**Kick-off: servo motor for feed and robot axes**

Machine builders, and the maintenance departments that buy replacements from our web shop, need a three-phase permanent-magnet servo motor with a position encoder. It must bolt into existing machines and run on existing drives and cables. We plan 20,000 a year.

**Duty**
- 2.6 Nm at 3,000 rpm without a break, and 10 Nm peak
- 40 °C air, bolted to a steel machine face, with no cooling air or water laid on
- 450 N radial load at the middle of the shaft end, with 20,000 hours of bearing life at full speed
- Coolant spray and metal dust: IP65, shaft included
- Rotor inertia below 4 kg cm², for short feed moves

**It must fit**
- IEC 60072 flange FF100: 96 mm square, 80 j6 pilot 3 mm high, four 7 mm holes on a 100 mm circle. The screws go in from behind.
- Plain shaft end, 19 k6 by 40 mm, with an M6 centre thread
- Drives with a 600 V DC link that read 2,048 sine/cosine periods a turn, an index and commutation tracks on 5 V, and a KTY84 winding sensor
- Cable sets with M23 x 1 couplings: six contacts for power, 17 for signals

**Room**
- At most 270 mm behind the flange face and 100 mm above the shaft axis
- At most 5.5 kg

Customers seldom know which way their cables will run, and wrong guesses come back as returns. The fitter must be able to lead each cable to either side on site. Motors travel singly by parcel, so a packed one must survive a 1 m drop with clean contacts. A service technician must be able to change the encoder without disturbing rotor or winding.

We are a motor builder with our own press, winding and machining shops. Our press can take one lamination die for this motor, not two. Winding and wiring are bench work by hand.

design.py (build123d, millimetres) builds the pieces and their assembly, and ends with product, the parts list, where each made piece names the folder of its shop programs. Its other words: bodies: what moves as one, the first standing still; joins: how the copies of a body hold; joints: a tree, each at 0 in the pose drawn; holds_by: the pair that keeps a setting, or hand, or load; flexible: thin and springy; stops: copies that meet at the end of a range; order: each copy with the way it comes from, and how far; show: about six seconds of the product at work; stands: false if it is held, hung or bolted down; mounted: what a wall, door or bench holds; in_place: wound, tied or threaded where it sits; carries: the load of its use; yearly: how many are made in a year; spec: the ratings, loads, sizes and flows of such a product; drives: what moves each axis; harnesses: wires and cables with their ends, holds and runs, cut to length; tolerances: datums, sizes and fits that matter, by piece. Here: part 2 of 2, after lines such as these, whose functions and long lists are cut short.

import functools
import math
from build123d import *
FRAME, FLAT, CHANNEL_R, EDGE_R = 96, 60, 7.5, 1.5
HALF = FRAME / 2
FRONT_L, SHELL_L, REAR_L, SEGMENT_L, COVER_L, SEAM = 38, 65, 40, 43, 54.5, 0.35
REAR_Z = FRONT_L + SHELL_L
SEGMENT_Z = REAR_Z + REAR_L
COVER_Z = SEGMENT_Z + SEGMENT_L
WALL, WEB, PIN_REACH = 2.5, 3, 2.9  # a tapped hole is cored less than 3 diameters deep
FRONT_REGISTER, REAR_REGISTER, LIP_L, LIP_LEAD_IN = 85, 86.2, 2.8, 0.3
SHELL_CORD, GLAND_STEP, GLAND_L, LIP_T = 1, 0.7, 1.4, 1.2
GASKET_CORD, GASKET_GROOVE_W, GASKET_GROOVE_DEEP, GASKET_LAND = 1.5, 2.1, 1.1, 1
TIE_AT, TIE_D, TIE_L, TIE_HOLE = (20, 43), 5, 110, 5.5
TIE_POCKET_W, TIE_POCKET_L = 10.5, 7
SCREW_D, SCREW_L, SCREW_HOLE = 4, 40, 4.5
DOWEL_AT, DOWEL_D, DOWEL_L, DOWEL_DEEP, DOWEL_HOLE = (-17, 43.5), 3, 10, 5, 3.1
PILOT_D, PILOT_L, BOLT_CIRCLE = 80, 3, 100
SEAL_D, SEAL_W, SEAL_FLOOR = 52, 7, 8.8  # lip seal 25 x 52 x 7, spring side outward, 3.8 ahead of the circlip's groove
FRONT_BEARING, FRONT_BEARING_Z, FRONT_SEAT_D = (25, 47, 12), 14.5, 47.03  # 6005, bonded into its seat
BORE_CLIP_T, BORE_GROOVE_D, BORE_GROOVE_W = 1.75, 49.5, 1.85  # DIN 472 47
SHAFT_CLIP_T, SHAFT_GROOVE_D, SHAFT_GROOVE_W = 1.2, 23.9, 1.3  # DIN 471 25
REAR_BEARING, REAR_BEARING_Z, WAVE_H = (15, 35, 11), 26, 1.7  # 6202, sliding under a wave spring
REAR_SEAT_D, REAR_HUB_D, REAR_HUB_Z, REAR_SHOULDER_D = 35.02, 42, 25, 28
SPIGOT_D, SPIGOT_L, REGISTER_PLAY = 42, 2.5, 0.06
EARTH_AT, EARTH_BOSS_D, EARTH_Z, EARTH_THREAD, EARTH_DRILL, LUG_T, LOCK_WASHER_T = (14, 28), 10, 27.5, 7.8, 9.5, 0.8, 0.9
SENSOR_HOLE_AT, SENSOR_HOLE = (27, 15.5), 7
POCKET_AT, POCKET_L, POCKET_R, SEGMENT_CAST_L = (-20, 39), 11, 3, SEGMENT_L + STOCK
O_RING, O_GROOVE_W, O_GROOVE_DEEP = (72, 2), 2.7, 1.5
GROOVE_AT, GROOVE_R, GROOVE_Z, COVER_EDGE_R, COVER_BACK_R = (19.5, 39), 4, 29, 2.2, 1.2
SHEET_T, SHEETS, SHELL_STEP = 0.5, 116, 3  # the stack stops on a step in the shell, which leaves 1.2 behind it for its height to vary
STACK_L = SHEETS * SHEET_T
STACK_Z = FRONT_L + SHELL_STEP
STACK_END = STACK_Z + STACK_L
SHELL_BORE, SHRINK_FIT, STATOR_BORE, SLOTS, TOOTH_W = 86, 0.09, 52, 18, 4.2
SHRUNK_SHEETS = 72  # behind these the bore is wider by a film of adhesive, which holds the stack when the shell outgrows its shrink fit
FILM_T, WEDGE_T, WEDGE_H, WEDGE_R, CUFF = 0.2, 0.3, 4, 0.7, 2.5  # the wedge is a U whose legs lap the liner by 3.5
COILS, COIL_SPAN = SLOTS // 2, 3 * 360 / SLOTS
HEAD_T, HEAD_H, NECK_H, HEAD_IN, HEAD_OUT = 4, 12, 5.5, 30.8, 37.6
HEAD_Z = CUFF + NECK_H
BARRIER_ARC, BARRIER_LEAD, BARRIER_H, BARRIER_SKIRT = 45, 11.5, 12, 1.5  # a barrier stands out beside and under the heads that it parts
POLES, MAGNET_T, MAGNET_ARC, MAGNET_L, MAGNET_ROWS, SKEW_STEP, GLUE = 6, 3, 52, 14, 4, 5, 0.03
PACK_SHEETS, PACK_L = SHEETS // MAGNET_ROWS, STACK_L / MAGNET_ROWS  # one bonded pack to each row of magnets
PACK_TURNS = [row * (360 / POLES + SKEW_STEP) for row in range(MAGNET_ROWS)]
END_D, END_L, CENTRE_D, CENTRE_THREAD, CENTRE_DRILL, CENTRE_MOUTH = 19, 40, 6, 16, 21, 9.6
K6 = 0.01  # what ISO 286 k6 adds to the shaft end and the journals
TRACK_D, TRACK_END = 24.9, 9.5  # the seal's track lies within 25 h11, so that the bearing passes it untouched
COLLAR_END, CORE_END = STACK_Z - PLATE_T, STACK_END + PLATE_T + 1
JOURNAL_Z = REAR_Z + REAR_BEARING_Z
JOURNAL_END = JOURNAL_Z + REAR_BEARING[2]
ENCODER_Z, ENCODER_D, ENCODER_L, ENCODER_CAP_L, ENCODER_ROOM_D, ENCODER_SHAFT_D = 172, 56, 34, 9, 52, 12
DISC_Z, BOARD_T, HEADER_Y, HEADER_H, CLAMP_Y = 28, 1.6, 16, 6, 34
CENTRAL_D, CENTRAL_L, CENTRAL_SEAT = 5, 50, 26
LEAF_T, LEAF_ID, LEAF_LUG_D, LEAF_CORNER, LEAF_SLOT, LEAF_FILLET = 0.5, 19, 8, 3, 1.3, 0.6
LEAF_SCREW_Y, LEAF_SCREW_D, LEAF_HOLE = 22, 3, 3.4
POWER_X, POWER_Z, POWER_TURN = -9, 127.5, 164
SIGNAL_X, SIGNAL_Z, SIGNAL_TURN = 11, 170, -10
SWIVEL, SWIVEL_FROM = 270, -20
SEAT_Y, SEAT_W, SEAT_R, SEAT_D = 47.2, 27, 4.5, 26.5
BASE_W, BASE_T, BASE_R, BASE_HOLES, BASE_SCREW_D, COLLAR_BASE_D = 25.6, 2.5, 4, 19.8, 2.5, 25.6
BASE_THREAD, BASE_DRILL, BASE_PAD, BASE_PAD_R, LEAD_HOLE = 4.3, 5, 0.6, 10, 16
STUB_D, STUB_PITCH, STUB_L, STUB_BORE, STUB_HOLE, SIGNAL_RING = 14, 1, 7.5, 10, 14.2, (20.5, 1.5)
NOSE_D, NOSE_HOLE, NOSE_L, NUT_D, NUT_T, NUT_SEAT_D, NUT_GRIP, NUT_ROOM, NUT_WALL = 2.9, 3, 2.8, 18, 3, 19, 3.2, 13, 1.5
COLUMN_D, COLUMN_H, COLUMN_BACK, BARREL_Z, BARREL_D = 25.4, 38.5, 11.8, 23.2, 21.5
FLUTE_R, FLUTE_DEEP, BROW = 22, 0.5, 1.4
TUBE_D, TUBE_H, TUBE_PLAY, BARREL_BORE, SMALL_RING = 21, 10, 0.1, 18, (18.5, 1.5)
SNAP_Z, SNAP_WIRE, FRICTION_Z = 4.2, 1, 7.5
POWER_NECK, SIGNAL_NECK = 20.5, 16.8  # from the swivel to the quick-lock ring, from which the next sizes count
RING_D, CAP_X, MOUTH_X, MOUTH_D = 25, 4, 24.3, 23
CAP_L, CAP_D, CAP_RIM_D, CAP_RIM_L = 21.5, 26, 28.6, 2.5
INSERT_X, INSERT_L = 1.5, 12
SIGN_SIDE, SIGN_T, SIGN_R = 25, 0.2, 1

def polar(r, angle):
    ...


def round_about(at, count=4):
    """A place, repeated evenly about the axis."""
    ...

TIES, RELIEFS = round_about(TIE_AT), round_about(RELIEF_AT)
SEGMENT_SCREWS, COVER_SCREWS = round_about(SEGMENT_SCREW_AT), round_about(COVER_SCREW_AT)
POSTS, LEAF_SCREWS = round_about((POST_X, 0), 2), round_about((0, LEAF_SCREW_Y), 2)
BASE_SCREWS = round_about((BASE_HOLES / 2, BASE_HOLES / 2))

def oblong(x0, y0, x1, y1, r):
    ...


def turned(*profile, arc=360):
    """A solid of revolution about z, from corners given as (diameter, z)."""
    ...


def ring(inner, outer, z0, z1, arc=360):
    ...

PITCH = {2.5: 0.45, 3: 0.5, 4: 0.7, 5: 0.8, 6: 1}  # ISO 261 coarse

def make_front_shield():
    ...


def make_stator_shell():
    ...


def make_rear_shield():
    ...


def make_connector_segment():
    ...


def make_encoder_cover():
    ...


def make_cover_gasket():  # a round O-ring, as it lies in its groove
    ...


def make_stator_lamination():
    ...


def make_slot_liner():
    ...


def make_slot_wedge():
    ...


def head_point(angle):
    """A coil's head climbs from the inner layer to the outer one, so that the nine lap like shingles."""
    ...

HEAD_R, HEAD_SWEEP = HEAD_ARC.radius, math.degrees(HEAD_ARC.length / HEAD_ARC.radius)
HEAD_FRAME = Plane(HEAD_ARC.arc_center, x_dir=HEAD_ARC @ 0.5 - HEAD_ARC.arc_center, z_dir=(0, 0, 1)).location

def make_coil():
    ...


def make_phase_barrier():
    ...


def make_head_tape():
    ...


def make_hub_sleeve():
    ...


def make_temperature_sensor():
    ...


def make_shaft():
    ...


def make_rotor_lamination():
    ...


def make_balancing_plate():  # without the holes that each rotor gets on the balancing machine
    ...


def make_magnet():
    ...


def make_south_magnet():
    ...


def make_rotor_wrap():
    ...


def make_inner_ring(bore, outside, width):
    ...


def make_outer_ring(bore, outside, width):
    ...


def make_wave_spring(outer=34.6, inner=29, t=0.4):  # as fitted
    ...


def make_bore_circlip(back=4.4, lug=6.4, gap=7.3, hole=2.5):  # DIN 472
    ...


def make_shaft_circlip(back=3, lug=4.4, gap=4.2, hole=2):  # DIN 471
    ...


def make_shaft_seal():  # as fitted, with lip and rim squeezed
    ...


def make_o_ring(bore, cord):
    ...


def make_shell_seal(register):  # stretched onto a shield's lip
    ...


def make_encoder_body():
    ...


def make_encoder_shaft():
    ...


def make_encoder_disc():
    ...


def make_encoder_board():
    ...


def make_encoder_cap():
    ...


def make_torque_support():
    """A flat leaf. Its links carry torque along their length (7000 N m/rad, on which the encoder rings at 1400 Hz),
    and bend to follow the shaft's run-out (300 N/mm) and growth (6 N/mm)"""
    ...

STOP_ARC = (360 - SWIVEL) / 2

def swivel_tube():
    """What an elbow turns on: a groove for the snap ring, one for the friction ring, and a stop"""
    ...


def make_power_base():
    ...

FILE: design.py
def make_signal_base():
    with BuildPart() as base:
        add(turned((STUB_BORE, -STUB_L), (STUB_D - 1, -STUB_L), (STUB_D, 0.5 - STUB_L), (STUB_D, 0), (COLLAR_BASE_D, 0),
                   (COLLAR_BASE_D, BASE_T - 0.6), (COLLAR_BASE_D - 1.2, BASE_T), (LEAD_HOLE, BASE_T), (STUB_BORE, 0.5)))
        add(ring(sum(SIGNAL_RING) - 2, sum(SIGNAL_RING) + 2, 0, 1.2), mode=Mode.SUBTRACT)
        with Locations((STUB_D / 2, 0)):  # the nose that turns the swivel's dead quarter toward the power connector
            add(turned((0, -NOSE_L), (NOSE_D - 0.6, -NOSE_L), (NOSE_D, 0.3 - NOSE_L), (NOSE_D, 0), (0, 0)))
        with Locations((0, 0, BASE_T)):
            add(swivel_tube())
    return base.part


def make_signal_nut(slot_w=2, slot_deep=1.2):
    with BuildPart() as nut:
        add(ring(STUB_D, NUT_D, 0, NUT_T))
        chamfer(nut.edges().filter_by(GeomType.CIRCLE), 0.2)
        with BuildSketch(Plane.XY.offset(NUT_T)):
            Rectangle(2 * NUT_D, slot_w)
            Rectangle(slot_w, 2 * NUT_D)
        extrude(amount=-slot_deep, mode=Mode.SUBTRACT)
    return nut.part


def make_elbow(neck, lock_x=-14.4, lock_z=(4.8, 14.3)):
    barrel = Plane.YZ.shift_origin((0, 0, BARREL_Z)).offset(neck)
    with BuildPart() as elbow:
        with BuildSketch():
            Circle(COLUMN_D / 2)
            with Locations((-COLUMN_BACK, 0)):
                Rectangle(5, COLUMN_D, align=(Align.MAX, Align.CENTER), mode=Mode.SUBTRACT)
        extrude(amount=COLUMN_H)
        fillet(elbow.edges().group_by(Axis.Z)[-1], 0.7)
        # bevel over the barrel, and the flute down the back to the closing screw
        with Locations((-BROW, 0, COLUMN_H)):
            add(turned((COLUMN_D, 0), (COLUMN_D + 4 * BROW, -4 * BROW), (COLUMN_D + 4 * BROW, 0)), rotation=(0, 0, 180), mode=Mode.SUBTRACT)
        with Locations((FLUTE_DEEP - COLUMN_BACK - FLUTE_R, 0)):
            add(ring(0, 2 * FLUTE_R, lock_z[1], COLUMN_H), rotation=(0, 0, 180), mode=Mode.SUBTRACT)
        # raised saddle round the barrel's root, and the rib below it
        with BuildPart():
            with BuildSketch(Plane.XZ):
                add(oblong(3, -10, 30, BARREL_Z + 9, 5))
            extrude(amount=COLUMN_D, both=True)
            add(ring(0, COLUMN_D + 0.8, 0, COLUMN_H), rotation=(0, 0, 180), mode=Mode.INTERSECT)
        with Locations((COLUMN_D / 2, 0, 0)):
            Box(3.6, 4, BARREL_Z, align=(Align.CENTER, Align.CENTER, Align.MIN))
        # barrel, with the quick-lock ring and the M23 x 1 mouth
        with Locations(barrel):
            add(turned((0, -neck), (BARREL_D, -neck), (BARREL_D, -2.5), (MOUTH_D, -2), (MOUTH_D, 0), (RING_D, 0.4), (RING_D, 2.6),
                       (MOUTH_D, 3), (MOUTH_D, MOUTH_X - 0.6), (MOUTH_D - 1.2, MOUTH_X), (0, MOUTH_X)))
            with Locations(*[(*polar(RING_D / 2 - 0.3, side), 0) for side in range(0, 360, 90)]):
                add(ring(0, 2.4, 0.6, 2.4))
        # boss and head of the screw that closes the shell
        with BuildSketch(Plane.XY.offset(lock_z[0])):
            with Locations((lock_x + 2, 0)):
                SlotCenterToCenter(4, 6.4)
        extrude(amount=lock_z[1] - lock_z[0])
        with Locations((lock_x, 0, lock_z[1])):
            add(make_cap_screw(BASE_SCREW_D, 4))
        # flutes that let a driver reach the flange screws, slots for the release tool, and the insert's staking dimples
        with PolarLocations(BASE_HOLES / math.sqrt(2) + 0.6, 4, 45):
            Cone(3, 1.3, 14, align=(Align.CENTER, Align.CENTER, Align.MIN), mode=Mode.SUBTRACT)
        with Locations(*[(-1, side * COLUMN_D / 2, SNAP_Z) for side in (-1, 1)]):
            Box(7, 2.4, 1.3, mode=Mode.SUBTRACT)
        with Locations(*[(0.7 * neck, side * BARREL_D / 2, BARREL_Z) for side in (-1, 1)]):
            Cylinder(1.9, 1.2, rotation=(90, 0, 0), mode=Mode.SUBTRACT)
        # bores, snap ring groove and stop
        add(ring(0, TUBE_D + TUBE_PLAY, 0, COLUMN_H - 2), mode=Mode.SUBTRACT)
        with Locations(barrel):
            add(ring(0, BARREL_BORE, -neck, MOUTH_X), mode=Mode.SUBTRACT)
            add(ring(0, BARREL_BORE + 2, INSERT_X, MOUTH_X), mode=Mode.SUBTRACT)
        add(ring(0, TUBE_D + 1.1 * SNAP_WIRE, SNAP_Z - 0.55, SNAP_Z + 0.55), mode=Mode.SUBTRACT)
        add(ring(TUBE_D - 3, TUBE_D + 1, TUBE_H + 0.2, TUBE_H + 2, STOP_ARC), rotation=(0, 0, 180 - STOP_ARC / 2))
    return elbow.part


def make_snap_ring():
    with BuildPart() as snap_ring:
        with BuildSketch(Plane.XZ):
            with Locations((TUBE_D / 2, 0)):
                Circle(SNAP_WIRE / 2)
        revolve(axis=Axis.Z, revolution_arc=330)
    return snap_ring.part


def make_insert(pin_d, *circles):
    """A contact carrier with its pins on circles of (radius, count)"""
    with BuildPart() as insert:
        add(ring(0, BARREL_BORE + 2, 0, INSERT_L))
        for radius, count in circles:
            with PolarLocations(radius, count):
                add(ring(0, pin_d, INSERT_L, INSERT_L + 8))
    return insert.part


def make_cap():
    with BuildPart() as cap:
        add(turned((MOUTH_D, 0), (CAP_D - 0.8, 0), (CAP_D - 0.8, 2.5), (CAP_D, 3.2), (CAP_D, CAP_L - 6), (CAP_D + 0.4, CAP_L - 5.5), (CAP_D + 0.4, CAP_L - CAP_RIM_L),
                   (CAP_RIM_D, CAP_L - CAP_RIM_L), (CAP_RIM_D, CAP_L), (0, CAP_L), (0, MOUTH_X - CAP_X), (MOUTH_D, MOUTH_X - CAP_X)))
        fillet(cap.edges().filter_by(GeomType.CIRCLE).group_by(SortBy.RADIUS)[-1], 0.5)
        add(ring(0, 1.8, CAP_L - 0.3, CAP_L), mode=Mode.SUBTRACT)  # gate dimple
    return cap.part


def shank(d, length):
    return [(0, -length), (0.76 * d, -length), (d, 0.12 * d - length), (d, 0)]


def make_cap_screw(d, length):  # ISO 4762
    head, key = {2.5: (4.5, 2), 3: (5.5, 2.5), 4: (7, 3), 5: (8.5, 4)}[d]
    with BuildPart() as screw:
        add(turned(*shank(d, length), (head, 0), (head, 0.9 * d), (head - 0.17 * d, d), (0, d)))
        with BuildSketch(Plane.XY.offset(d)):
            RegularPolygon(key / 2, 6, major_radius=False)
        extrude(amount=-0.55 * d, mode=Mode.SUBTRACT)
    return screw.part


def make_pan_screw(d, length):  # ISO 7045
    high = {2.5: 2.1, 4: 3.1}[d]
    with BuildPart() as screw:
        add(turned(*shank(d, length), (2 * d, 0), (2 * d, high), (0, high)))
        fillet(screw.edges().sort_by(Axis.Z)[-1], 0.55 * high)
        with BuildSketch(Plane.XY.offset(high)):
            Rectangle(d, d / 4)
            Rectangle(d / 4, d)
        extrude(amount=-0.6 * high, mode=Mode.SUBTRACT)
    return screw.part


def make_lock_washer(outer=7.6, inner=4.6):  # DIN 127 B 4, pressed flat
    with BuildPart() as washer:
        add(ring(inner, outer, 0, LOCK_WASHER_T))
        with Locations(Location((outer / 2, 0, LOCK_WASHER_T / 2), (30, 0, 0))):
            Box(outer / 2, 0.3, 4 * LOCK_WASHER_T, mode=Mode.SUBTRACT)
    return washer.part


def make_hot_surface_sign():
    with BuildPart() as sign:
        with BuildSketch() as triangle:
            Polygon(*[polar(SIGN_SIDE / math.sqrt(3), a) for a in (90, 210, 330)], align=None)
            fillet(triangle.vertices(), SIGN_R)
        extrude(amount=SIGN_T)
    return sign.part


def make_dowel():  # ISO 2338
    with BuildPart() as dowel:
        add(ring(0, DOWEL_D, 0, DOWEL_L))
        chamfer(dowel.edges().filter_by(GeomType.CIRCLE), 0.4)
    return dowel.part


def on_axis(z, at=(0, 0), turn=0):
    """The place z behind the flange face, and at across it."""
    return Location((0, 0, HALF), (90, 0, 0)) * Location((*at, z), (0, 0, turn))


POWER_SEAT, SIGNAL_SEAT = Pos(POWER_X, -POWER_Z, HALF + SEAT_Y), Pos(SIGNAL_X, -SIGNAL_Z, HALF + SEAT_Y)
POWER_ELBOW = POWER_SEAT * Location((0, 0, 2 * BASE_T), (0, 0, POWER_TURN))
SIGNAL_ELBOW = SIGNAL_SEAT * Location((0, 0, BASE_T), (0, 0, SIGNAL_TURN))
POWER_BARREL = POWER_ELBOW * Location((POWER_NECK, 0, BARREL_Z), (0, 90, 0))
SIGNAL_BARREL = SIGNAL_ELBOW * Location((SIGNAL_NECK, 0, BARREL_Z), (0, 90, 0))
SLOT_TURNS = [k * 360 / SLOTS for k in range(SLOTS)]
COIL_TURNS = SLOT_TURNS[::2]
SHEET_ZS = [STACK_Z + k * SHEET_T for k in range(SHEETS)]
NORTH_MAGNETS, SOUTH_MAGNETS = ([(STACK_Z + row * PACK_L + (PACK_L - MAGNET_L) / 2, pole * 360 / POLES + row * SKEW_STEP)
                                 for row in range(MAGNET_ROWS) for pole in range(first, POLES, 2)] for first in (0, 1))
BARRIER_ZS = (STACK_Z - HEAD_Z - BARRIER_H, STACK_END + HEAD_Z)
EARTH_LUG = on_axis(REAR_Z + EARTH_Z - LUG_T, EARTH_AT) * Rot(180, 0, 0)
SENSOR = on_axis(STACK_END + HEAD_Z + 2) * HEAD_FRAME * Rot(0, 0, -13)

if __name__ == "__main__":
    stator_lamination, rotor_lamination, plate, magnet = make_stator_lamination(), make_rotor_lamination(), make_balancing_plate(), make_magnet()
    liner, wedge, coil, barrier, tape = make_slot_liner(), make_slot_wedge(), make_coil(), make_phase_barrier(), make_head_tape()
    snap_ring, cap, small_ring, dowel = make_snap_ring(), make_cap(), make_o_ring(*SMALL_RING), make_dowel()
    tie_screw, body_screw, leaf_screw = make_cap_screw(TIE_D, TIE_L), make_cap_screw(SCREW_D, SCREW_L), make_cap_screw(LEAF_SCREW_D, 6)
    base_screw, south_magnet = make_pan_screw(BASE_SCREW_D, 6), make_south_magnet()
    assembly = Compound(children=[
        on_axis(0) * make_front_shield(),  # Front shield-1
        on_axis(FRONT_L) * make_stator_shell(),  # Stator shell-1
        Pos(0, -FRONT_L - SHELL_L / 2, FRAME) * make_hot_surface_sign(),  # Hot surface sign-1
        *[on_axis(z) * stator_lamination for z in SHEET_ZS],  # Stator lamination
        on_axis(REAR_Z) * make_rear_shield(),  # Rear shield-1
        on_axis(SEGMENT_Z) * make_connector_segment(),  # Connector segment-1
        on_axis(COVER_Z - GASKET_GROOVE_DEEP / 2) * make_cover_gasket(),  # Cover gasket-1
        on_axis(COVER_Z) * make_encoder_cover(),  # Encoder cover-1
        *[on_axis(STACK_Z - CUFF, turn=a) * liner for a in SLOT_TURNS],  # Slot liner
        *[on_axis(STACK_Z - CUFF, turn=a) * wedge for a in SLOT_TURNS],  # Slot wedge
        *[on_axis(STACK_Z + STACK_L / 2, turn=a) * coil for a in COIL_TURNS],  # Coil
        *[on_axis(z, turn=a) * HEAD_FRAME * Rot(0, 0, -HEAD_SWEEP / 2 - BARRIER_LEAD) * barrier for z in BARRIER_ZS for a in COIL_TURNS],  # Phase barrier
        *[on_axis(z) * tape for z in (BARRIER_ZS[0], STACK_END + CUFF)],  # Head tape
        on_axis(BARRIER_ZS[0] - 1, turn=10) * make_hub_sleeve(),  # Hub sleeve-1
        SENSOR * make_temperature_sensor(),  # Temperature sensor-1
        on_axis(0) * make_shaft(),  # Shaft-1
        *[on_axis(z, turn=PACK_TURNS[k // PACK_SHEETS]) * rotor_lamination for k, z in enumerate(SHEET_ZS)],  # Rotor lamination
        *[on_axis(z) * plate for z in (COLLAR_END, STACK_END)],  # Balancing plate
        *[on_axis(z, turn=a) * magnet for z, a in NORTH_MAGNETS],  # Magnet
        *[on_axis(z, turn=a) * south_magnet for z, a in SOUTH_MAGNETS],  # South magnet
        on_axis(STACK_Z) * make_rotor_wrap(),  # Rotor wrap-1
        on_axis(FRONT_BEARING_Z) * make_inner_ring(*FRONT_BEARING),  # Front bearing inner-1
        on_axis(FRONT_BEARING_Z) * make_outer_ring(*FRONT_BEARING),  # Front bearing outer-1
        on_axis(JOURNAL_Z) * make_inner_ring(*REAR_BEARING),  # Rear bearing inner-1
        on_axis(JOURNAL_Z) * make_outer_ring(*REAR_BEARING),  # Rear bearing outer-1
        on_axis(JOURNAL_END) * make_wave_spring(),  # Wave spring-1
        on_axis(FRONT_BEARING_Z - BORE_CLIP_T) * make_bore_circlip(),  # Bore circlip-1
        on_axis(FRONT_BEARING_Z - SHAFT_CLIP_T) * make_shaft_circlip(),  # Shaft circlip-1
        on_axis(SEAL_FLOOR) * Rot(180, 0, 0) * make_shaft_seal(),  # Shaft seal-1
        on_axis(FRONT_L + GLAND_L / 2) * make_shell_seal(FRONT_REGISTER),  # Front shell seal-1
        on_axis(REAR_Z - GLAND_L / 2) * make_shell_seal(REAR_REGISTER),  # Rear shell seal-1
        on_axis(SEGMENT_Z + O_GROOVE_DEEP / 2) * make_o_ring(*O_RING),  # Segment seal-1
        on_axis(ENCODER_Z) * make_encoder_body(),  # Encoder body-1
        on_axis(ENCODER_Z) * make_encoder_shaft(),  # Encoder shaft-1
        on_axis(ENCODER_Z + DISC_Z) * make_encoder_disc(),  # Encoder disc-1
        on_axis(ENCODER_Z + ENCODER_L) * make_encoder_board(),  # Encoder board-1
        on_axis(ENCODER_Z + ENCODER_L) * make_encoder_cap(),  # Encoder cap-1
        on_axis(ENCODER_Z + CENTRAL_SEAT) * make_cap_screw(CENTRAL_D, CENTRAL_L),  # Central screw-1
        on_axis(ENCODER_Z - LEAF_T) * make_torque_support(),  # Torque support-1
        *[on_axis(ENCODER_Z - LEAF_T, at) * Rot(180, 0, 0) * leaf_screw for at in LEAF_SCREWS],  # Support screw
        *[on_axis(ENCODER_Z, at) * leaf_screw for at in POSTS],  # Support screw
        *[on_axis(SEGMENT_Z - TIE_POCKET_L, at) * tie_screw for at in TIES],  # Tie screw
        *[on_axis(SEGMENT_Z + SEGMENT_L - POCKET_L, at) * body_screw for at in SEGMENT_SCREWS],  # Segment screw
        *[on_axis(COVER_Z + GROOVE_Z, at) * body_screw for at in COVER_SCREWS],  # Cover screw
        *[on_axis(z - DOWEL_L / 2, DOWEL_AT) * dowel for z in (FRONT_L, REAR_Z)],  # Dowel
        EARTH_LUG * make_lock_washer(),  # Earth lock washer-1
        EARTH_LUG * Pos(0, 0, LOCK_WASHER_T) * make_pan_screw(SCREW_D, 8),  # Earth screw-1
        POWER_SEAT * make_power_base(),  # Power base-1
        POWER_SEAT * Pos(0, 0, 0.6) * small_ring,  # Power seal-1
        *[POWER_SEAT * Pos(*at, BASE_T) * base_screw for at in BASE_SCREWS],  # Connector screw
        POWER_ELBOW * make_elbow(POWER_NECK),  # Power elbow-1
        POWER_ELBOW * Pos(0, 0, SNAP_Z) * snap_ring,  # Power snap ring-1
        POWER_ELBOW * Pos(0, 0, FRICTION_Z) * small_ring,  # Power friction ring-1
        POWER_BARREL * Pos(0, 0, INSERT_X) * make_insert(2, (5.5, 6)),  # Power insert-1
        SIGNAL_SEAT * Rot(0, 0, 180) * make_signal_base(),  # Signal base-1
        SIGNAL_SEAT * Pos(0, 0, 0.6) * make_o_ring(*SIGNAL_RING),  # Signal seal-1
        SIGNAL_SEAT * Location((0, 0, -NUT_GRIP), (180, 0, 0)) * make_signal_nut(),  # Signal nut-1
        SIGNAL_ELBOW * make_elbow(SIGNAL_NECK),  # Signal elbow-1
        SIGNAL_ELBOW * Pos(0, 0, SNAP_Z) * snap_ring,  # Signal snap ring-1
        SIGNAL_ELBOW * Pos(0, 0, FRICTION_Z) * small_ring,  # Signal friction ring-1
        SIGNAL_BARREL * Pos(0, 0, INSERT_X) * make_insert(1, (7, 11), (3.4, 6)),  # Signal insert-1
        *[place * Pos(0, 0, CAP_X) * cap for place in (POWER_BARREL, SIGNAL_BARREL)],  # Shipping cap
    ])


def copies(piece, count):
    return [f"{piece}-{k + 1}" for k in range(count)]


def spot(z, at=(0, 0)):
    return list(on_axis(z, at).position)


def put(names, way, travel):
    return {"put": [names] if isinstance(names, str) else names, "from": way, "travel": travel}


def fit(d, z, size, **more):
    """The limits of a round face on the axis."""
    return {"at": [0, 0, z], "d": d, "size": size, **more}


# Limits count from the sizes as drawn; lips, registers and glands are held to the side that squeezes their O-rings
K6_LIMITS, SMALL_K6_LIMITS, SEAT_LIMITS = [-0.008, 0.005], [-0.009, 0.002], [-0.01, 0.006]
LIP_LIMITS, REGISTER_LIMITS, RUN_OUT = [0, 0.03], [-0.03, 0], 0.025
PILOT_LIMITS = [-0.007, 0.012]  # ISO 286 j6

FRONT, REAR, UP = [0, 1, 0], [0, -1, 0], [0, 0, 1]
POWER_WAY, SIGNAL_WAY = [*polar(1, POWER_TURN), 0], [*polar(1, SIGNAL_TURN), 0]
PAINT = "#3a4040 paint"
INSULATION = "aramid paper, class H or better"
LOCATING_BEARING = "deep groove ball bearing 6005-2Z/C3, 25 x 47 x 12, polyurea grease for 150 C"
FLOATING_BEARING = "deep groove ball bearing 6202-2Z/C3, 15 x 35 x 11, polyurea grease for 150 C"
ENCODER = "optical incremental encoder ERN 1387, 2048 sin/cos 1 Vpp with commutation tracks, 5 V 0.13 A, taper 9.25"
MAGNET = "NdFeB arc magnet N38SH, R25.1 x 3 x 14, 52 degrees, magnetised through its thickness"
POWER_SOCKET = "M23 angled rotatable power receptacle, 6 pins, 630 V 28 A, flange 25"
SIGNAL_SOCKET = "M23 angled rotatable signal receptacle, 17 pins, 125 V 3.6 A, keyed bush M14x1"
STATOR_SHEETS, ROTOR_SHEETS = copies("Stator lamination", SHEETS), copies("Rotor lamination", SHEETS)
PACKS = {f"rotor pack {row + 1}": ROTOR_SHEETS[row * PACK_SHEETS:(row + 1) * PACK_SHEETS] for row in range(MAGNET_ROWS)}
MAGNETS = dict(zip(copies("Magnet", len(NORTH_MAGNETS)) + copies("South magnet", len(SOUTH_MAGNETS)), NORTH_MAGNETS + SOUTH_MAGNETS))
LINERS, WEDGES, COIL_COPIES, BARRIERS = copies("Slot liner", SLOTS), copies("Slot wedge", SLOTS), copies("Coil", COILS), copies("Phase barrier", 2 * COILS)
ENCODER_COPIES = [f"Encoder {part}-1" for part in ("body", "shaft", "disc", "board", "cap")]
POWER_RANGE = [SWIVEL_FROM - POWER_TURN, SWIVEL_FROM + SWIVEL - POWER_TURN]
SIGNAL_RANGE = [SWIVEL_FROM - 180 - SIGNAL_TURN, SWIVEL_FROM - 180 + SWIVEL - SIGNAL_TURN]
RATED_TORQUE, PEAK_TORQUE, RPM, SHAFT_LOAD = 2.6, 10, 3000, 450

HEAD_TOP, START_TAP, END_TAP, STALL_AMPS = STACK_END + HEAD_Z + HEAD_H, 12, 48, 2.9
PHASES = {"U": (2, "1", "black"), "V": (3, "2", "brown"), "W": (4, "6", "grey")}  # the coil at the line end, its contact and its colour
LINKED = [(k - step) % COILS for k, _, _ in PHASES.values() for step in (3, 6)]
PHASE_WIRE = "AWG20 PTFE 600 V"
# net, pin of the encoder's plug (1a, 1b, 2a and so on count as 1, 2, 3), contact of the signal connector, colour; the pairs are twisted, but laid here as one plain bundle
SIGNALS = [("A+", 12, 1, "green"), ("A-", 3, 2, "yellow"), ("R+", 8, 3, "red"), ("D-", 11, 4, "violet"), ("C+", 14, 5, "grey"), ("C-", 1, 6, "pink"),
           ("0V", 10, 7, "white"), ("+5V", 2, 10, "brown"), ("B+", 6, 11, "blue"), ("B-", 9, 12, "orange"), ("R-", 7, 13, "black"), ("D+", 4, 14, "yellow"),
           ("0V sense", 5, 15, "white"), ("5V sense", 13, 16, "blue")]


def over_heads(r, angle, above):
    return spot(HEAD_TOP + above, polar(r, angle))


def round_way(angle):
    across, up = polar(1, angle + 90)
    return [across, 0, up]


def coil_end(k, tap, way):
    """Where a coil's wire leaves its rear head, leaning one way round the stator."""
    at, angle = round_about(head_point(tap), COILS)[k], COIL_TURNS[k] + tap
    across, up = polar(way, angle + 90)
    return {"on": COIL_COPIES[k], "by": "lead", "at": spot(HEAD_TOP, at), "out": [across, -1, up]}


def coil_link(k):
    """The sleeved jumper from one coil's end to the start of the next coil of its phase."""
    turn = COIL_TURNS[k] + END_TAP
    return {"name": f"Coil link {k + 1}", "after": "Temperature sensor-1",
            "ends": {"a": coil_end(k, END_TAP, 1), "b": coil_end((k + 3) % COILS, START_TAP, -1)},
            "runs": [{"via": ["a", 0, *[over_heads(36.3 - 0.7 * n, turn + 14 * n, 2.6) for n in range(1, 6)], "b"], "dressed": True}],
            "wires": [[f"Link {k + 1}", "a.1", "b.1", f"{PHASE_WIRE} yellow", STALL_AMPS]]}


STAR_POINT = {
    "name": "Star point", "after": "Temperature sensor-1",
    "ends": {**{phase: coil_end((k - 6) % COILS, START_TAP, 1) for phase, (k, _, _) in PHASES.items()},
             "star": {"by": "splice", "at": over_heads(31, 335, 5.5), "along": round_way(335)}},
    "runs": [{"via": [phase, 0, *[over_heads(29 + 2 * n, a, 5.5) for a in range(235 + 40 * n, 320, 20)], "star"], "dressed": True} for n, phase in enumerate(PHASES)],
    "wires": [["Star", f"{phase}.1", "star.1", f"{PHASE_WIRE} white", STALL_AMPS] for phase in PHASES],
}
# The power leads are laced to the heads, and lie in a loop round the bearing's hub, which lets the insert stand clear of its barrel to be wired.
POWER_LEADS = {
    "name": "Power leads", "after": "@wound stator",
    "ends": {**{phase: coil_end(k, END_TAP, 1) for phase, (k, _, _) in PHASES.items()},
             "earth": {"on": "Rear shield-1", "by": "ring M4", "at": spot(REAR_Z + EARTH_Z, EARTH_AT), "out": [-1, 0, 0], "row": FRONT},
             "socket": {"on": "Power elbow-1", "drawn": "Power insert-1", "by": "M23 6", "at": list((POWER_BARREL * Pos(0, 0, INSERT_X)).position),
                        "out": [-v for v in POWER_WAY], "fitted_in_place": True}},
    "holds": {"lacing": {"tie": "Coil-6", "at": over_heads(34.4, 231, 1.5), "along": round_way(231)},
              "loop": {"at": over_heads(33, 150, 15), "along": round_way(150)}},
    "runs": [["U", 70, *[over_heads(33, a, 6) for a in (150, 175, 200)], "lacing"], ["V", 44, over_heads(35, 195, 6), "lacing"], ["W", 16, "lacing"],
             {"via": ["lacing", 0, *[over_heads(36.5, a, 9) for a in (260, 280, 300)], *[over_heads(27, a, 16) for a in range(300, 190, -20)], "loop"], "dressed": True},
             {"via": ["earth", 0, *[over_heads(24.5, a, 11.5) for a in (125, 145, 165, 185)], over_heads(35.5, 185, 12), "loop"], "dressed": True},
             ["loop", 90, spot(POWER_Z, (POWER_X, 42)), spot(POWER_Z, (POWER_X, 66)), "socket"]],
    "wires": [*[[phase, f"{phase}.1", f"socket.{contact}", f"{PHASE_WIRE} {colour}", STALL_AMPS] for phase, (_, contact, colour) in PHASES.items()],
              ["PE", "earth.1", "socket.3", f"{PHASE_WIRE} green-yellow"]],
}


def on_encoder(z, above):
    return spot(z, polar(ENCODER_D / 2 + above, 50))


# The sensor's plug pair lies on the encoder's side, in the open behind the segment's rim, and is taped down at both ends.
SENSOR_PLUG, ENCODER_SET = on_encoder(201, 2.6), "Support screw-3"
SENSOR_LEADS = {  # they end in a plug, so that the signal leads and the segment come off without opening the stator
    "name": "Sensor leads", "after": "@wound stator",
    "ends": {"sensor": {"on": "Temperature sensor-1", "by": "lead", "at": list((SENSOR * Pos(HEAD_R - HEAD_T / 2 - 1.25, 0, HEAD_H - 2)).position), "out": REAR, "pitch": 1.2, "row": UP},
             "plug": {"by": "PicoBlade 2", "at": SENSOR_PLUG, "out": FRONT, "mates": "Signal leads.sensor", "after": ENCODER_SET}},
    "holds": {"tape": {"by": "tape", "on": "Encoder body-1", "at": on_encoder(189, 1.3), "along": REAR, "after": ENCODER_SET}},
    "runs": [{"via": ["sensor", 80, spot(SEGMENT_Z, SENSOR_HOLE_AT), spot(ENCODER_Z, (20, 28)), "tape"], "cover": "white sleeve"}, ["tape", 11, "plug"]],
    "wires": [["KTY+", "sensor.1", "plug.1", "AWG28 PTFE red", 0.002], ["KTY-", "sensor.2", "plug.2", "AWG28 PTFE blue", 0.002]],
}
SIGNAL_LEADS = {  # threaded through the elbow and into the insert while the segment is on the bench
    "name": "Signal leads", "after": "Signal nut-1",
    "ends": {"encoder": {"on": "Encoder board-1", "by": "DF11 14", "at": spot(ENCODER_Z + ENCODER_L + BOARD_T + HEADER_H, (0, HEADER_Y)), "out": REAR, "row": [1, 0, 0],
                         "after": ENCODER_SET},
             "sensor": {"by": "PicoBlade 2", "at": SENSOR_PLUG, "out": REAR, "mates": "Sensor leads.plug", "after": ENCODER_SET},
             "socket": {"on": "Signal elbow-1", "drawn": "Signal insert-1", "by": "M23 17", "at": list((SIGNAL_BARREL * Pos(0, 0, INSERT_X)).position),
                        "out": [-v for v in SIGNAL_WAY], "fitted_in_place": True}},
    "holds": {"clamp": {"by": "Encoder cap-1", "at": spot(ENCODER_Z + ENCODER_L + ENCODER_CAP_L - 3, (0, CLAMP_Y)), "along": FRONT, "after": ENCODER_SET},
              "tape": {"by": "tape", "on": "Encoder cap-1", "at": on_encoder(212, 1.3), "along": REAR, "after": ENCODER_SET}},
    "runs": [["encoder", 38, spot(228, (0, 25)), "clamp"], ["sensor", 10, "tape", 45, spot(227, (10, 29)), "clamp"],
             ["clamp", 95, spot(185, (8, 33)), spot(SIGNAL_Z, (SIGNAL_X, 42)), spot(SIGNAL_Z, (SIGNAL_X, 64)), "socket"]],
    "wires": [*[[net, f"encoder.{pin}", f"socket.{contact}", f"AWG28 PTFE {colour}", 0.13 if net in ("0V", "+5V") else 0.01] for net, pin, contact, colour in SIGNALS],
              ["KTY+", "sensor.1", "socket.8", "AWG28 PTFE red", 0.002], ["KTY-", "sensor.2", "socket.9", "AWG28 PTFE blue", 0.002]],
}

product = {
    "name": "AC servo motor, 96 mm frame",
    "yearly": 20000,
    "pieces": {
        "Front shield": {"folder": "front_shield", "material": "aluminium A380", "finish": PAINT},
        "Stator shell": {"folder": "stator_shell", "material": "aluminium 6063-T6", "finish": PAINT},
        "Rear shield": {"folder": "rear_shield", "material": "aluminium A380", "finish": PAINT},
        "Connector segment": {"folder": "connector_segment", "material": "aluminium A380", "finish": PAINT},
        "Encoder cover": {"folder": "encoder_cover", "material": "aluminium A380", "finish": PAINT},
        "Stator lamination": {"folder": "stator_lamination", "material": "electrical steel M400-50A", "finish": "steel"},
        "Slot liner": {"folder": "slot_liner", "material": INSULATION, "finish": "#e8e2cc plastic"},
        "Slot wedge": {"folder": "slot_wedge", "material": INSULATION, "finish": "#e8e2cc plastic"},
        "Phase barrier": {"folder": "phase_barrier", "material": INSULATION, "finish": "#e8e2cc plastic"},
        "Hub sleeve": {"folder": "hub_sleeve", "material": INSULATION, "finish": "#e8e2cc plastic"},
        "Shaft": {"folder": "shaft", "material": "steel C45", "finish": "bright steel"},
        "Rotor lamination": {"folder": "rotor_lamination", "material": "electrical steel M400-50A", "finish": "steel"},
        "Balancing plate": {"folder": "balancing_plate", "material": "brass C260", "finish": "brass"},
        "Torque support": {"folder": "torque_support", "material": "stainless spring steel 301", "finish": "stainless steel"},
        # coils, head tapes and rotor wrap are wound by the maker: only their wire and tape are bought
        "Coil": {"bought": "enamelled copper wire 0.71 mm, class F, 66 turns", "material": "copper", "finish": "copper", "grams": 56},
        "Head tape": {"bought": "polyester insulating tape, class F, 0.06 thick, four layers", "material": "PET", "finish": "#d9c46a plastic", "grams": 1.5},
        "Temperature sensor": {"bought": "KTY84-130 silicon temperature sensor, sleeved, with leads", "finish": "white plastic", "grams": 1},
        "Magnet": {"bought": f"{MAGNET}, north pole outward", "material": "neodymium", "finish": "nickel", "grams": 6.7},
        "South magnet": {"bought": f"{MAGNET}, south pole outward", "material": "neodymium", "finish": "nickel", "grams": 6.7},
        "Rotor wrap": {"bought": "glass fibre banding tape with epoxy, 10 x 0.12, three layers", "material": "glass fibre", "finish": "#b9ab78 plastic", "grams": 7},
        "Front bearing inner": {"bought": LOCATING_BEARING, "material": "steel", "grams": 30},
        "Front bearing outer": {"bought": LOCATING_BEARING, "material": "steel", "grams": 50},
        "Rear bearing inner": {"bought": FLOATING_BEARING, "material": "steel", "grams": 21},
        "Rear bearing outer": {"bought": FLOATING_BEARING, "material": "steel", "grams": 24},
        "Wave spring": {"bought": "wave spring washer for bearing 6202, 34.6 x 29 x 0.4, free height 3.1, 55 N at 1.7", "material": "spring steel", "finish": "bright steel", "grams": 0.9, "flexible": True},
        "Bore circlip": {"bought": "bore circlip DIN 472 47 x 1.75, groove 49.5 x 1.85", "material": "spring steel", "finish": "blackened spring steel", "grams": 6.5, "flexible": True},
        "Shaft circlip": {"bought": "shaft circlip DIN 471 25 x 1.2, groove 23.9 x 1.3", "material": "spring steel", "finish": "blackened spring steel", "grams": 1.8, "flexible": True},
        "Shaft seal": {"bought": "rotary shaft seal 25 x 52 x 7, type A, FKM", "material": "rubber FKM", "finish": "#4a3228 rubber", "grams": 19},
        "Front shell seal": {"bought": "ORING 84x1", "material": "rubber FKM"},
        "Rear shell seal": {"bought": "ORING 85x1", "material": "rubber FKM"},
        "Cover gasket": {"bought": "O-ring 94 x 1.5, FKM", "material": "rubber FKM", "finish": "black rubber", "grams": 1},
        "Segment seal": {"bought": "ORING 72x2", "material": "rubber FKM"},
        "Power seal": {"bought": "ORING 18.5x1.5", "material": "rubber FKM"},
        "Signal seal": {"bought": "ORING 20.5x1.5", "material": "rubber FKM"},
        "Encoder body": {"bought": ENCODER, "material": "aluminium", "finish": "aluminium", "grams": 180,
                         "threads": [{"male": False, "d": LEAF_SCREW_D, "pitch": PITCH[LEAF_SCREW_D], "from": [*at, 0], "to": [*at, 8]} for at in LEAF_SCREWS]},

        "Encoder shaft": {"bought": ENCODER, "material": "stainless steel", "finish": "stainless steel", "grams": 36},
        "Encoder disc": {"bought": ENCODER, "material": "glass", "finish": "clear", "grams": 3},
        "Encoder board": {"bought": ENCODER, "material": "FR4", "finish": "#1d6b3a plastic", "grams": 10},
        "Encoder cap": {"bought": ENCODER, "material": "aluminium", "finish": "aluminium", "grams": 13},
        "Central screw": {"bought": "ISO4762 M5x50"},
        "Support screw": {"bought": "ISO4762 M3x6"},
        "Tie screw": {"bought": "ISO4762 M5x110", "finish": PAINT},
        "Segment screw": {"bought": "ISO4762 M4x40", "finish": PAINT},
        "Cover screw": {"bought": "ISO4762 M4x40", "finish": PAINT},
        "Connector screw": {"bought": "ISO7045 M2.5x6", "finish": PAINT},
        "Earth screw": {"bought": "ISO7045 M4x8"},
        "Earth lock washer": {"bought": "spring lock washer M4, DIN 127 B, 4.1 x 7.6 x 0.9", "material": "zinc steel", "finish": "zinc steel", "grams": 0.2},
        "Dowel": {"bought": "ISO2338 3x10"},
        "Power base": {"bought": POWER_SOCKET, "material": "zinc", "finish": PAINT, "grams": 17},
        "Power elbow": {"bought": POWER_SOCKET, "material": "zinc", "finish": PAINT, "grams": 62},
        "Power friction ring": {"bought": POWER_SOCKET, "material": "rubber FKM", "finish": "black rubber", "grams": 0.2},
        "Power snap ring": {"bought": POWER_SOCKET, "material": "spring steel", "finish": "bright steel", "grams": 0.4, "flexible": True},
        "Power insert": {"bought": POWER_SOCKET, "material": "PBT", "finish": "#d06a1e plastic", "grams": 9},
        "Signal base": {"bought": SIGNAL_SOCKET, "material": "zinc", "finish": PAINT, "grams": 17,
                        "threads": [{"male": True, "d": STUB_D, "pitch": STUB_PITCH, "from": [0, 0, -NOSE_L], "to": [0, 0, -STUB_L]}]},
        "Signal nut": {"bought": "slotted round panel nut M14x1, 18 wide, 3 thick, brass", "material": "brass", "finish": "nickel", "grams": 2.5,
                       "threads": [{"male": False, "d": STUB_D, "pitch": STUB_PITCH, "from": [0, 0, 0], "to": [0, 0, NUT_T]}]},
        "Signal elbow": {"bought": SIGNAL_SOCKET, "material": "zinc", "finish": PAINT, "grams": 62},
        "Signal friction ring": {"bought": SIGNAL_SOCKET, "material": "rubber FKM", "finish": "black rubber", "grams": 0.2},
        "Signal snap ring": {"bought": SIGNAL_SOCKET, "material": "spring steel", "finish": "bright steel", "grams": 0.4, "flexible": True},
        "Signal insert": {"bought": SIGNAL_SOCKET, "material": "PBT", "finish": "#2f7a45 plastic", "grams": 8},
        "Shipping cap": {"bought": "push-on protective cap for M23 receptacles", "material": "LDPE", "finish": "#3a4040 plastic", "grams": 3.3},
        "Hot surface sign": {"bought": "hot-surface sign ISO 7010-W017, 25 mm triangle, self-adhesive polyester for 150 C", "material": "PET", "finish": "#f4c20d plastic", "grams": 0.1},
    },
    "bodies": {
        "stator": ["Front shield-1"],
        "rotor": ["Shaft-1", *ROTOR_SHEETS, *copies("Balancing plate", 2), *MAGNETS, "Rotor wrap-1", "Front bearing inner-1", "Rear bearing inner-1",
                  "Shaft circlip-1", "Encoder shaft-1", "Encoder disc-1", "Central screw-1"],
        "power connector": ["Power elbow-1", "Power insert-1", "Shipping cap-1"],
        "signal connector": ["Signal elbow-1", "Signal insert-1", "Shipping cap-2"],
    },
    "joins": [
        *[[a, b, "glue"] for pack in (STATOR_SHEETS, *PACKS.values()) for a, b in zip(pack, pack[1:])],  # the strip's bonding varnish, baked under pressure
        *[[name, "Stator shell-1", "press"] for name in STATOR_SHEETS[:SHRUNK_SHEETS]],
        # retaining adhesive for 180 C: peak torque shears the stack's bond with 0.04 MPa, and 450 N of thrust the bearing's with 0.3
        *[[name, "Stator shell-1", "glue"] for name in STATOR_SHEETS[SHRUNK_SHEETS:]],
        ["Front bearing outer-1", "Front shield-1", "glue"],
        # impregnating resin bonds the whole winding; the next five lines name one neighbour for each piece
        *[[name, STATOR_SHEETS[0], "glue"] for name in LINERS],
        *[[name, LINERS[2 * k], "glue"] for k, name in enumerate(COIL_COPIES)],
        *[[WEDGES[(2 * k + side) % SLOTS], name, "glue"] for k, name in enumerate(COIL_COPIES) for side in (0, 3)],
        *[[name, COIL_COPIES[k % COILS], "glue"] for k, name in enumerate(BARRIERS)],
        *[[name, "Coil-1", "glue"] for name in ("Temperature sensor-1", "Hub sleeve-1", *copies("Head tape", 2))],
        *[[name, "Shaft-1", "press"] for name in (*ROTOR_SHEETS, *copies("Balancing plate", 2), "Front bearing inner-1", "Rear bearing inner-1")],
        *[[name, ROTOR_SHEETS[int((z + MAGNET_L / 2 - STACK_Z) / SHEET_T)], "glue"] for name, (z, _) in MAGNETS.items()],
        *[["Rotor wrap-1", name, "glue"] for name in MAGNETS],
        # locking adhesive on the screw that turns and on the short threads; the long screws stay tight by their stretch
        ["Central screw-1", "Shaft-1", "glue"],
        ["Signal nut-1", "Signal base-1", "glue"],
        *[[name, "Rear shield-1", "glue"] for name in copies("Connector screw", 4)],
        *[[name, "Encoder body-1" if k < 2 else "Connector segment-1", "glue"] for k, name in enumerate(copies("Support screw", 4))],
        # the seal's rubber rim, the m6 dowels and the soft caps are drawn as fitted, without their interference
        ["Shaft seal-1", "Front shield-1", "press"],
        ["Dowel-1", "Front shield-1", "press"],
        ["Dowel-2", "Rear shield-1", "press"],
        ["Shipping cap-1", "Power elbow-1", "press"],
        ["Shipping cap-2", "Signal elbow-1", "press"],
        *[[f"{kind} insert-1", f"{kind} elbow-1", "press"] for kind in ("Power", "Signal")],  # held by the barrel's dimples
        ["Hot surface sign-1", "Stator shell-1", "glue"],  # by its own adhesive
    ],
    "tolerances": {
        "Shaft": {"datums": [[0, (FRONT_BEARING[0] + K6) / 2, FRONT_BEARING_Z + 1], [0, (REAR_BEARING[0] + K6) / 2, JOURNAL_Z + 1]],
                  "features": [fit(END_D + K6, -END_L / 2, K6_LIMITS, position=RUN_OUT), fit(TRACK_D, TRACK_END / 2, "js8", ra=0.4),
                               fit(FRONT_BEARING[0] + K6, FRONT_BEARING_Z + 1, K6_LIMITS), fit(REAR_BEARING[0] + K6, JOURNAL_Z + 1, SMALL_K6_LIMITS)]},
        "Front shield": {"datums": [[0, HALF - WALL, 0], [0, FRONT_SEAT_D / 2, FRONT_BEARING_Z + 1], [*DOWEL_AT, FRONT_L - DOWEL_DEEP / 2]],
                         "features": [fit(PILOT_D, -PILOT_L / 2, PILOT_LIMITS, position=RUN_OUT), fit(FRONT_SEAT_D, FRONT_BEARING_Z + 1, SEAT_LIMITS),
                                      fit(FRONT_REGISTER - REGISTER_PLAY, FRONT_L + GLAND_L, LIP_LIMITS)]},
        "Stator shell": {"features": [fit(d, z, REGISTER_LIMITS) for register, face, way in ((FRONT_REGISTER, 0, 1), (REAR_REGISTER, SHELL_L, -1))
                                      for d, z in ((register + 2 * GLAND_STEP, face + way * GLAND_L / 2), (register, face + way * (GLAND_L + LIP_L) / 2))]},
        "Rear shield": {"features": [fit(REAR_REGISTER - REGISTER_PLAY, -GLAND_L, LIP_LIMITS), fit(REAR_SEAT_D, REAR_BEARING_Z + 1, SEAT_LIMITS)]},
    },
    "joints": [
        {"name": "shaft", "type": "hinge", "on": "stator", "moves": "rotor", "at": spot(FRONT_BEARING_Z), "axis": FRONT},
        {"name": "power swivel", "type": "hinge", "on": "stator", "moves": "power connector", "at": list(POWER_ELBOW.position), "axis": UP,
         "range": POWER_RANGE, "holds_by": ["Power friction ring-1", "Power elbow-1"]},
        {"name": "signal swivel", "type": "hinge", "on": "stator", "moves": "signal connector", "at": list(SIGNAL_ELBOW.position), "axis": UP,
         "range": SIGNAL_RANGE, "holds_by": ["Signal friction ring-1", "Signal elbow-1"]},
    ],
    "stops": [
        *[{"joint": "power swivel", "at": end, "between": ["Power elbow-1", "Power base-1"]} for end in POWER_RANGE],
        *[{"joint": "signal swivel", "at": end, "between": ["Signal elbow-1", "Signal base-1"]} for end in SIGNAL_RANGE],
    ],
    # 198 turns a phase and 1.05 mWb a pole give 1.17 N m/A cold and 1.07 warm: 2.4 A at rated torque, 2.9 A at stall, 9.6 A at peak
    "drives": [{"joint": "shaft", "by": ["Coil-1", "Magnet-1"], "rated": RATED_TORQUE, "peak": PEAK_TORQUE, "speed": RPM * 6, "brake": False}],
    "carries": [{"on": ["Shaft-1"], "newtons": SHAFT_LOAD}],
    "stands": False, "mounted": ["Front shield-1"],  # at work it is bolted on by its flange; on the bench it lies steady to 30 degrees
    "order": [
        {"group": "wound stator", "steps": [
            {"put": STATOR_SHEETS[:1]},
            *[put(name, REAR, 5) for name in STATOR_SHEETS[1:]],
            put(LINERS, REAR, 75),
            put(WEDGES, REAR, 75),
            *[{"put": [name], "in_place": "wound"} for name in COIL_COPIES],  # each is wound on a former, and drawn into its slots with its wedges
            put(BARRIERS[:COILS], FRONT, 15),
            put(BARRIERS[COILS:], REAR, 15),
            put("Temperature sensor-1", REAR, 15),
            put("Hub sleeve-1", FRONT, 15),
            {"put": copies("Head tape", 2), "in_place": "wound"},
            put("Stator shell-1", FRONT, 90),  # warmed to 180 C, over the wet adhesive, until its step meets the stack
        ]},
        *[{"group": group, "steps": [{"put": pack[:1]}, *[put(name, REAR, 5) for name in pack[1:]]]} for group, pack in PACKS.items()],
        {"group": "rotor", "steps": [
            {"put": ["Shaft-1"]},
            put("Balancing plate-1", REAR, 140),
            *[put(f"@{group}", REAR, 140) for group in PACKS],
            put("Balancing plate-2", REAR, 75),
            *[put(name, [polar(1, a)[0], 0, polar(1, a)[1]], 10) for name, (_, a) in MAGNETS.items()],
            {"put": ["Rotor wrap-1"], "in_place": "wound"},
            put(["Rear bearing inner-1", "Rear bearing outer-1"], REAR, 45),
        ]},
        {"group": "rear end", "steps": [
            {"put": ["Rear shield-1"]},
            put("Dowel-2", FRONT, 15),
            put("Earth lock washer-1", FRONT, 35),
            put("Earth screw-1", FRONT, 45),  # the earth lead's lug goes under it here, ahead of the rest of its harness
            put("Power seal-1", UP, 10),
            put(["Power base-1", "Power friction ring-1", "Power snap ring-1"], UP, 20),
            put(copies("Connector screw", 4), UP, 25),
            # the elbow comes on its base and is swivelled clear of each screw; the inserts go in at the mouths once wired
            put(["Power elbow-1", "Power insert-1"], UP, 20),
            put("Rear shell seal-1", FRONT, 10),
            put("Wave spring-1", FRONT, 50),
        ]},
        {"group": "segment", "steps": [
            {"put": ["Connector segment-1"]},
            put("Signal seal-1", UP, 10),
            put(["Signal base-1", "Signal friction ring-1", "Signal snap ring-1", "Signal elbow-1", "Signal insert-1"], UP, 20),
            {"put": ["Signal nut-1"], "path": [[0, 0, -20], [0, -35, 0]]},
            put("Segment seal-1", FRONT, 10),
        ]},
        {"group": "encoder", "steps": [
            {"put": ENCODER_COPIES},
            put("Torque support-1", FRONT, 25),
            put(["Support screw-1", "Support screw-2"], FRONT, 25),
        ]},
        {"put": ["Front shield-1"]},
        put("Dowel-1", REAR, 15),
        put(["Front bearing inner-1", "Front bearing outer-1"], FRONT, 35),  # bonded against the shoulder; the circlip only backs the bond
        put("Bore circlip-1", FRONT, 20),
        put("@rotor", REAR, 90),  # against a sleeve under the bearing's inner ring
        put("Shaft circlip-1", FRONT, 55),
        put("Front shell seal-1", REAR, 140),
        put("@wound stator", REAR, 155),
        put("@rear end", REAR, 75),  # held 45 off while the power insert is wired and the leads' loop is laid round the hub
        put(copies("Tie screw", 4), REAR, 145),
        put("Shaft seal-1", FRONT, 50),
        put("@segment", REAR, 30),
        put(copies("Segment screw", 4), REAR, 55),
        put("@encoder", REAR, 35),
        put("Central screw-1", REAR, 70),  # once the encoder is turned to the rotor's field; the taper carries the torque
        put(["Support screw-3", "Support screw-4"], REAR, 50),
        put("Cover gasket-1", REAR, 50),
        put("Encoder cover-1", REAR, 55),
        put(copies("Cover screw", 4), REAR, 70),
        put("Hot surface sign-1", UP, 25),
        put("Shipping cap-1", POWER_WAY, 25),
        put("Shipping cap-2", SIGNAL_WAY, 25),
    ],
    # Supply: 3 x 400 V from the drive's 600 V link on the power connector, 2.9 A for good and 9.6 A peak, to the three phases.
    # 5 V, 0.13 A from the drive on the signal connector, to the encoder; the drive reads the KTY84 there with 2 mA.
    # There is no brake, fuse or stop button: the drive limits the current, trips on the KTY84, brakes, and then takes the torque off.
    "harnesses": [*[coil_link(k) for k in LINKED], STAR_POINT, POWER_LEADS, SENSOR_LEADS, SIGNAL_LEADS],
    "show": [
        {"move": {"power swivel": -150}, "seconds": 1},
        {"move": {"signal swivel": -140}, "seconds": 1},
        {"move": {"shaft": 1080}, "seconds": 2},
        {"move": {"shaft": 720}, "seconds": 1},
        {"move": {"power swivel": 0, "signal swivel": 0}, "seconds": 1},
    ],
    "spec": {"grams": 5000, "size": [None, COVER_Z + COVER_L + END_L, None], "volts": 400, "watts": 820, "ip": 65,
             "mates": [["Front shield-1", "PCD 100"]],
             "loads": [{"on": "Shaft-1", "newtons": SHAFT_LOAD, "way": [0, 0, -1], "at": spot(-END_L / 2)}, {"joint": "shaft", "newton_metres": PEAK_TORQUE}]},
}
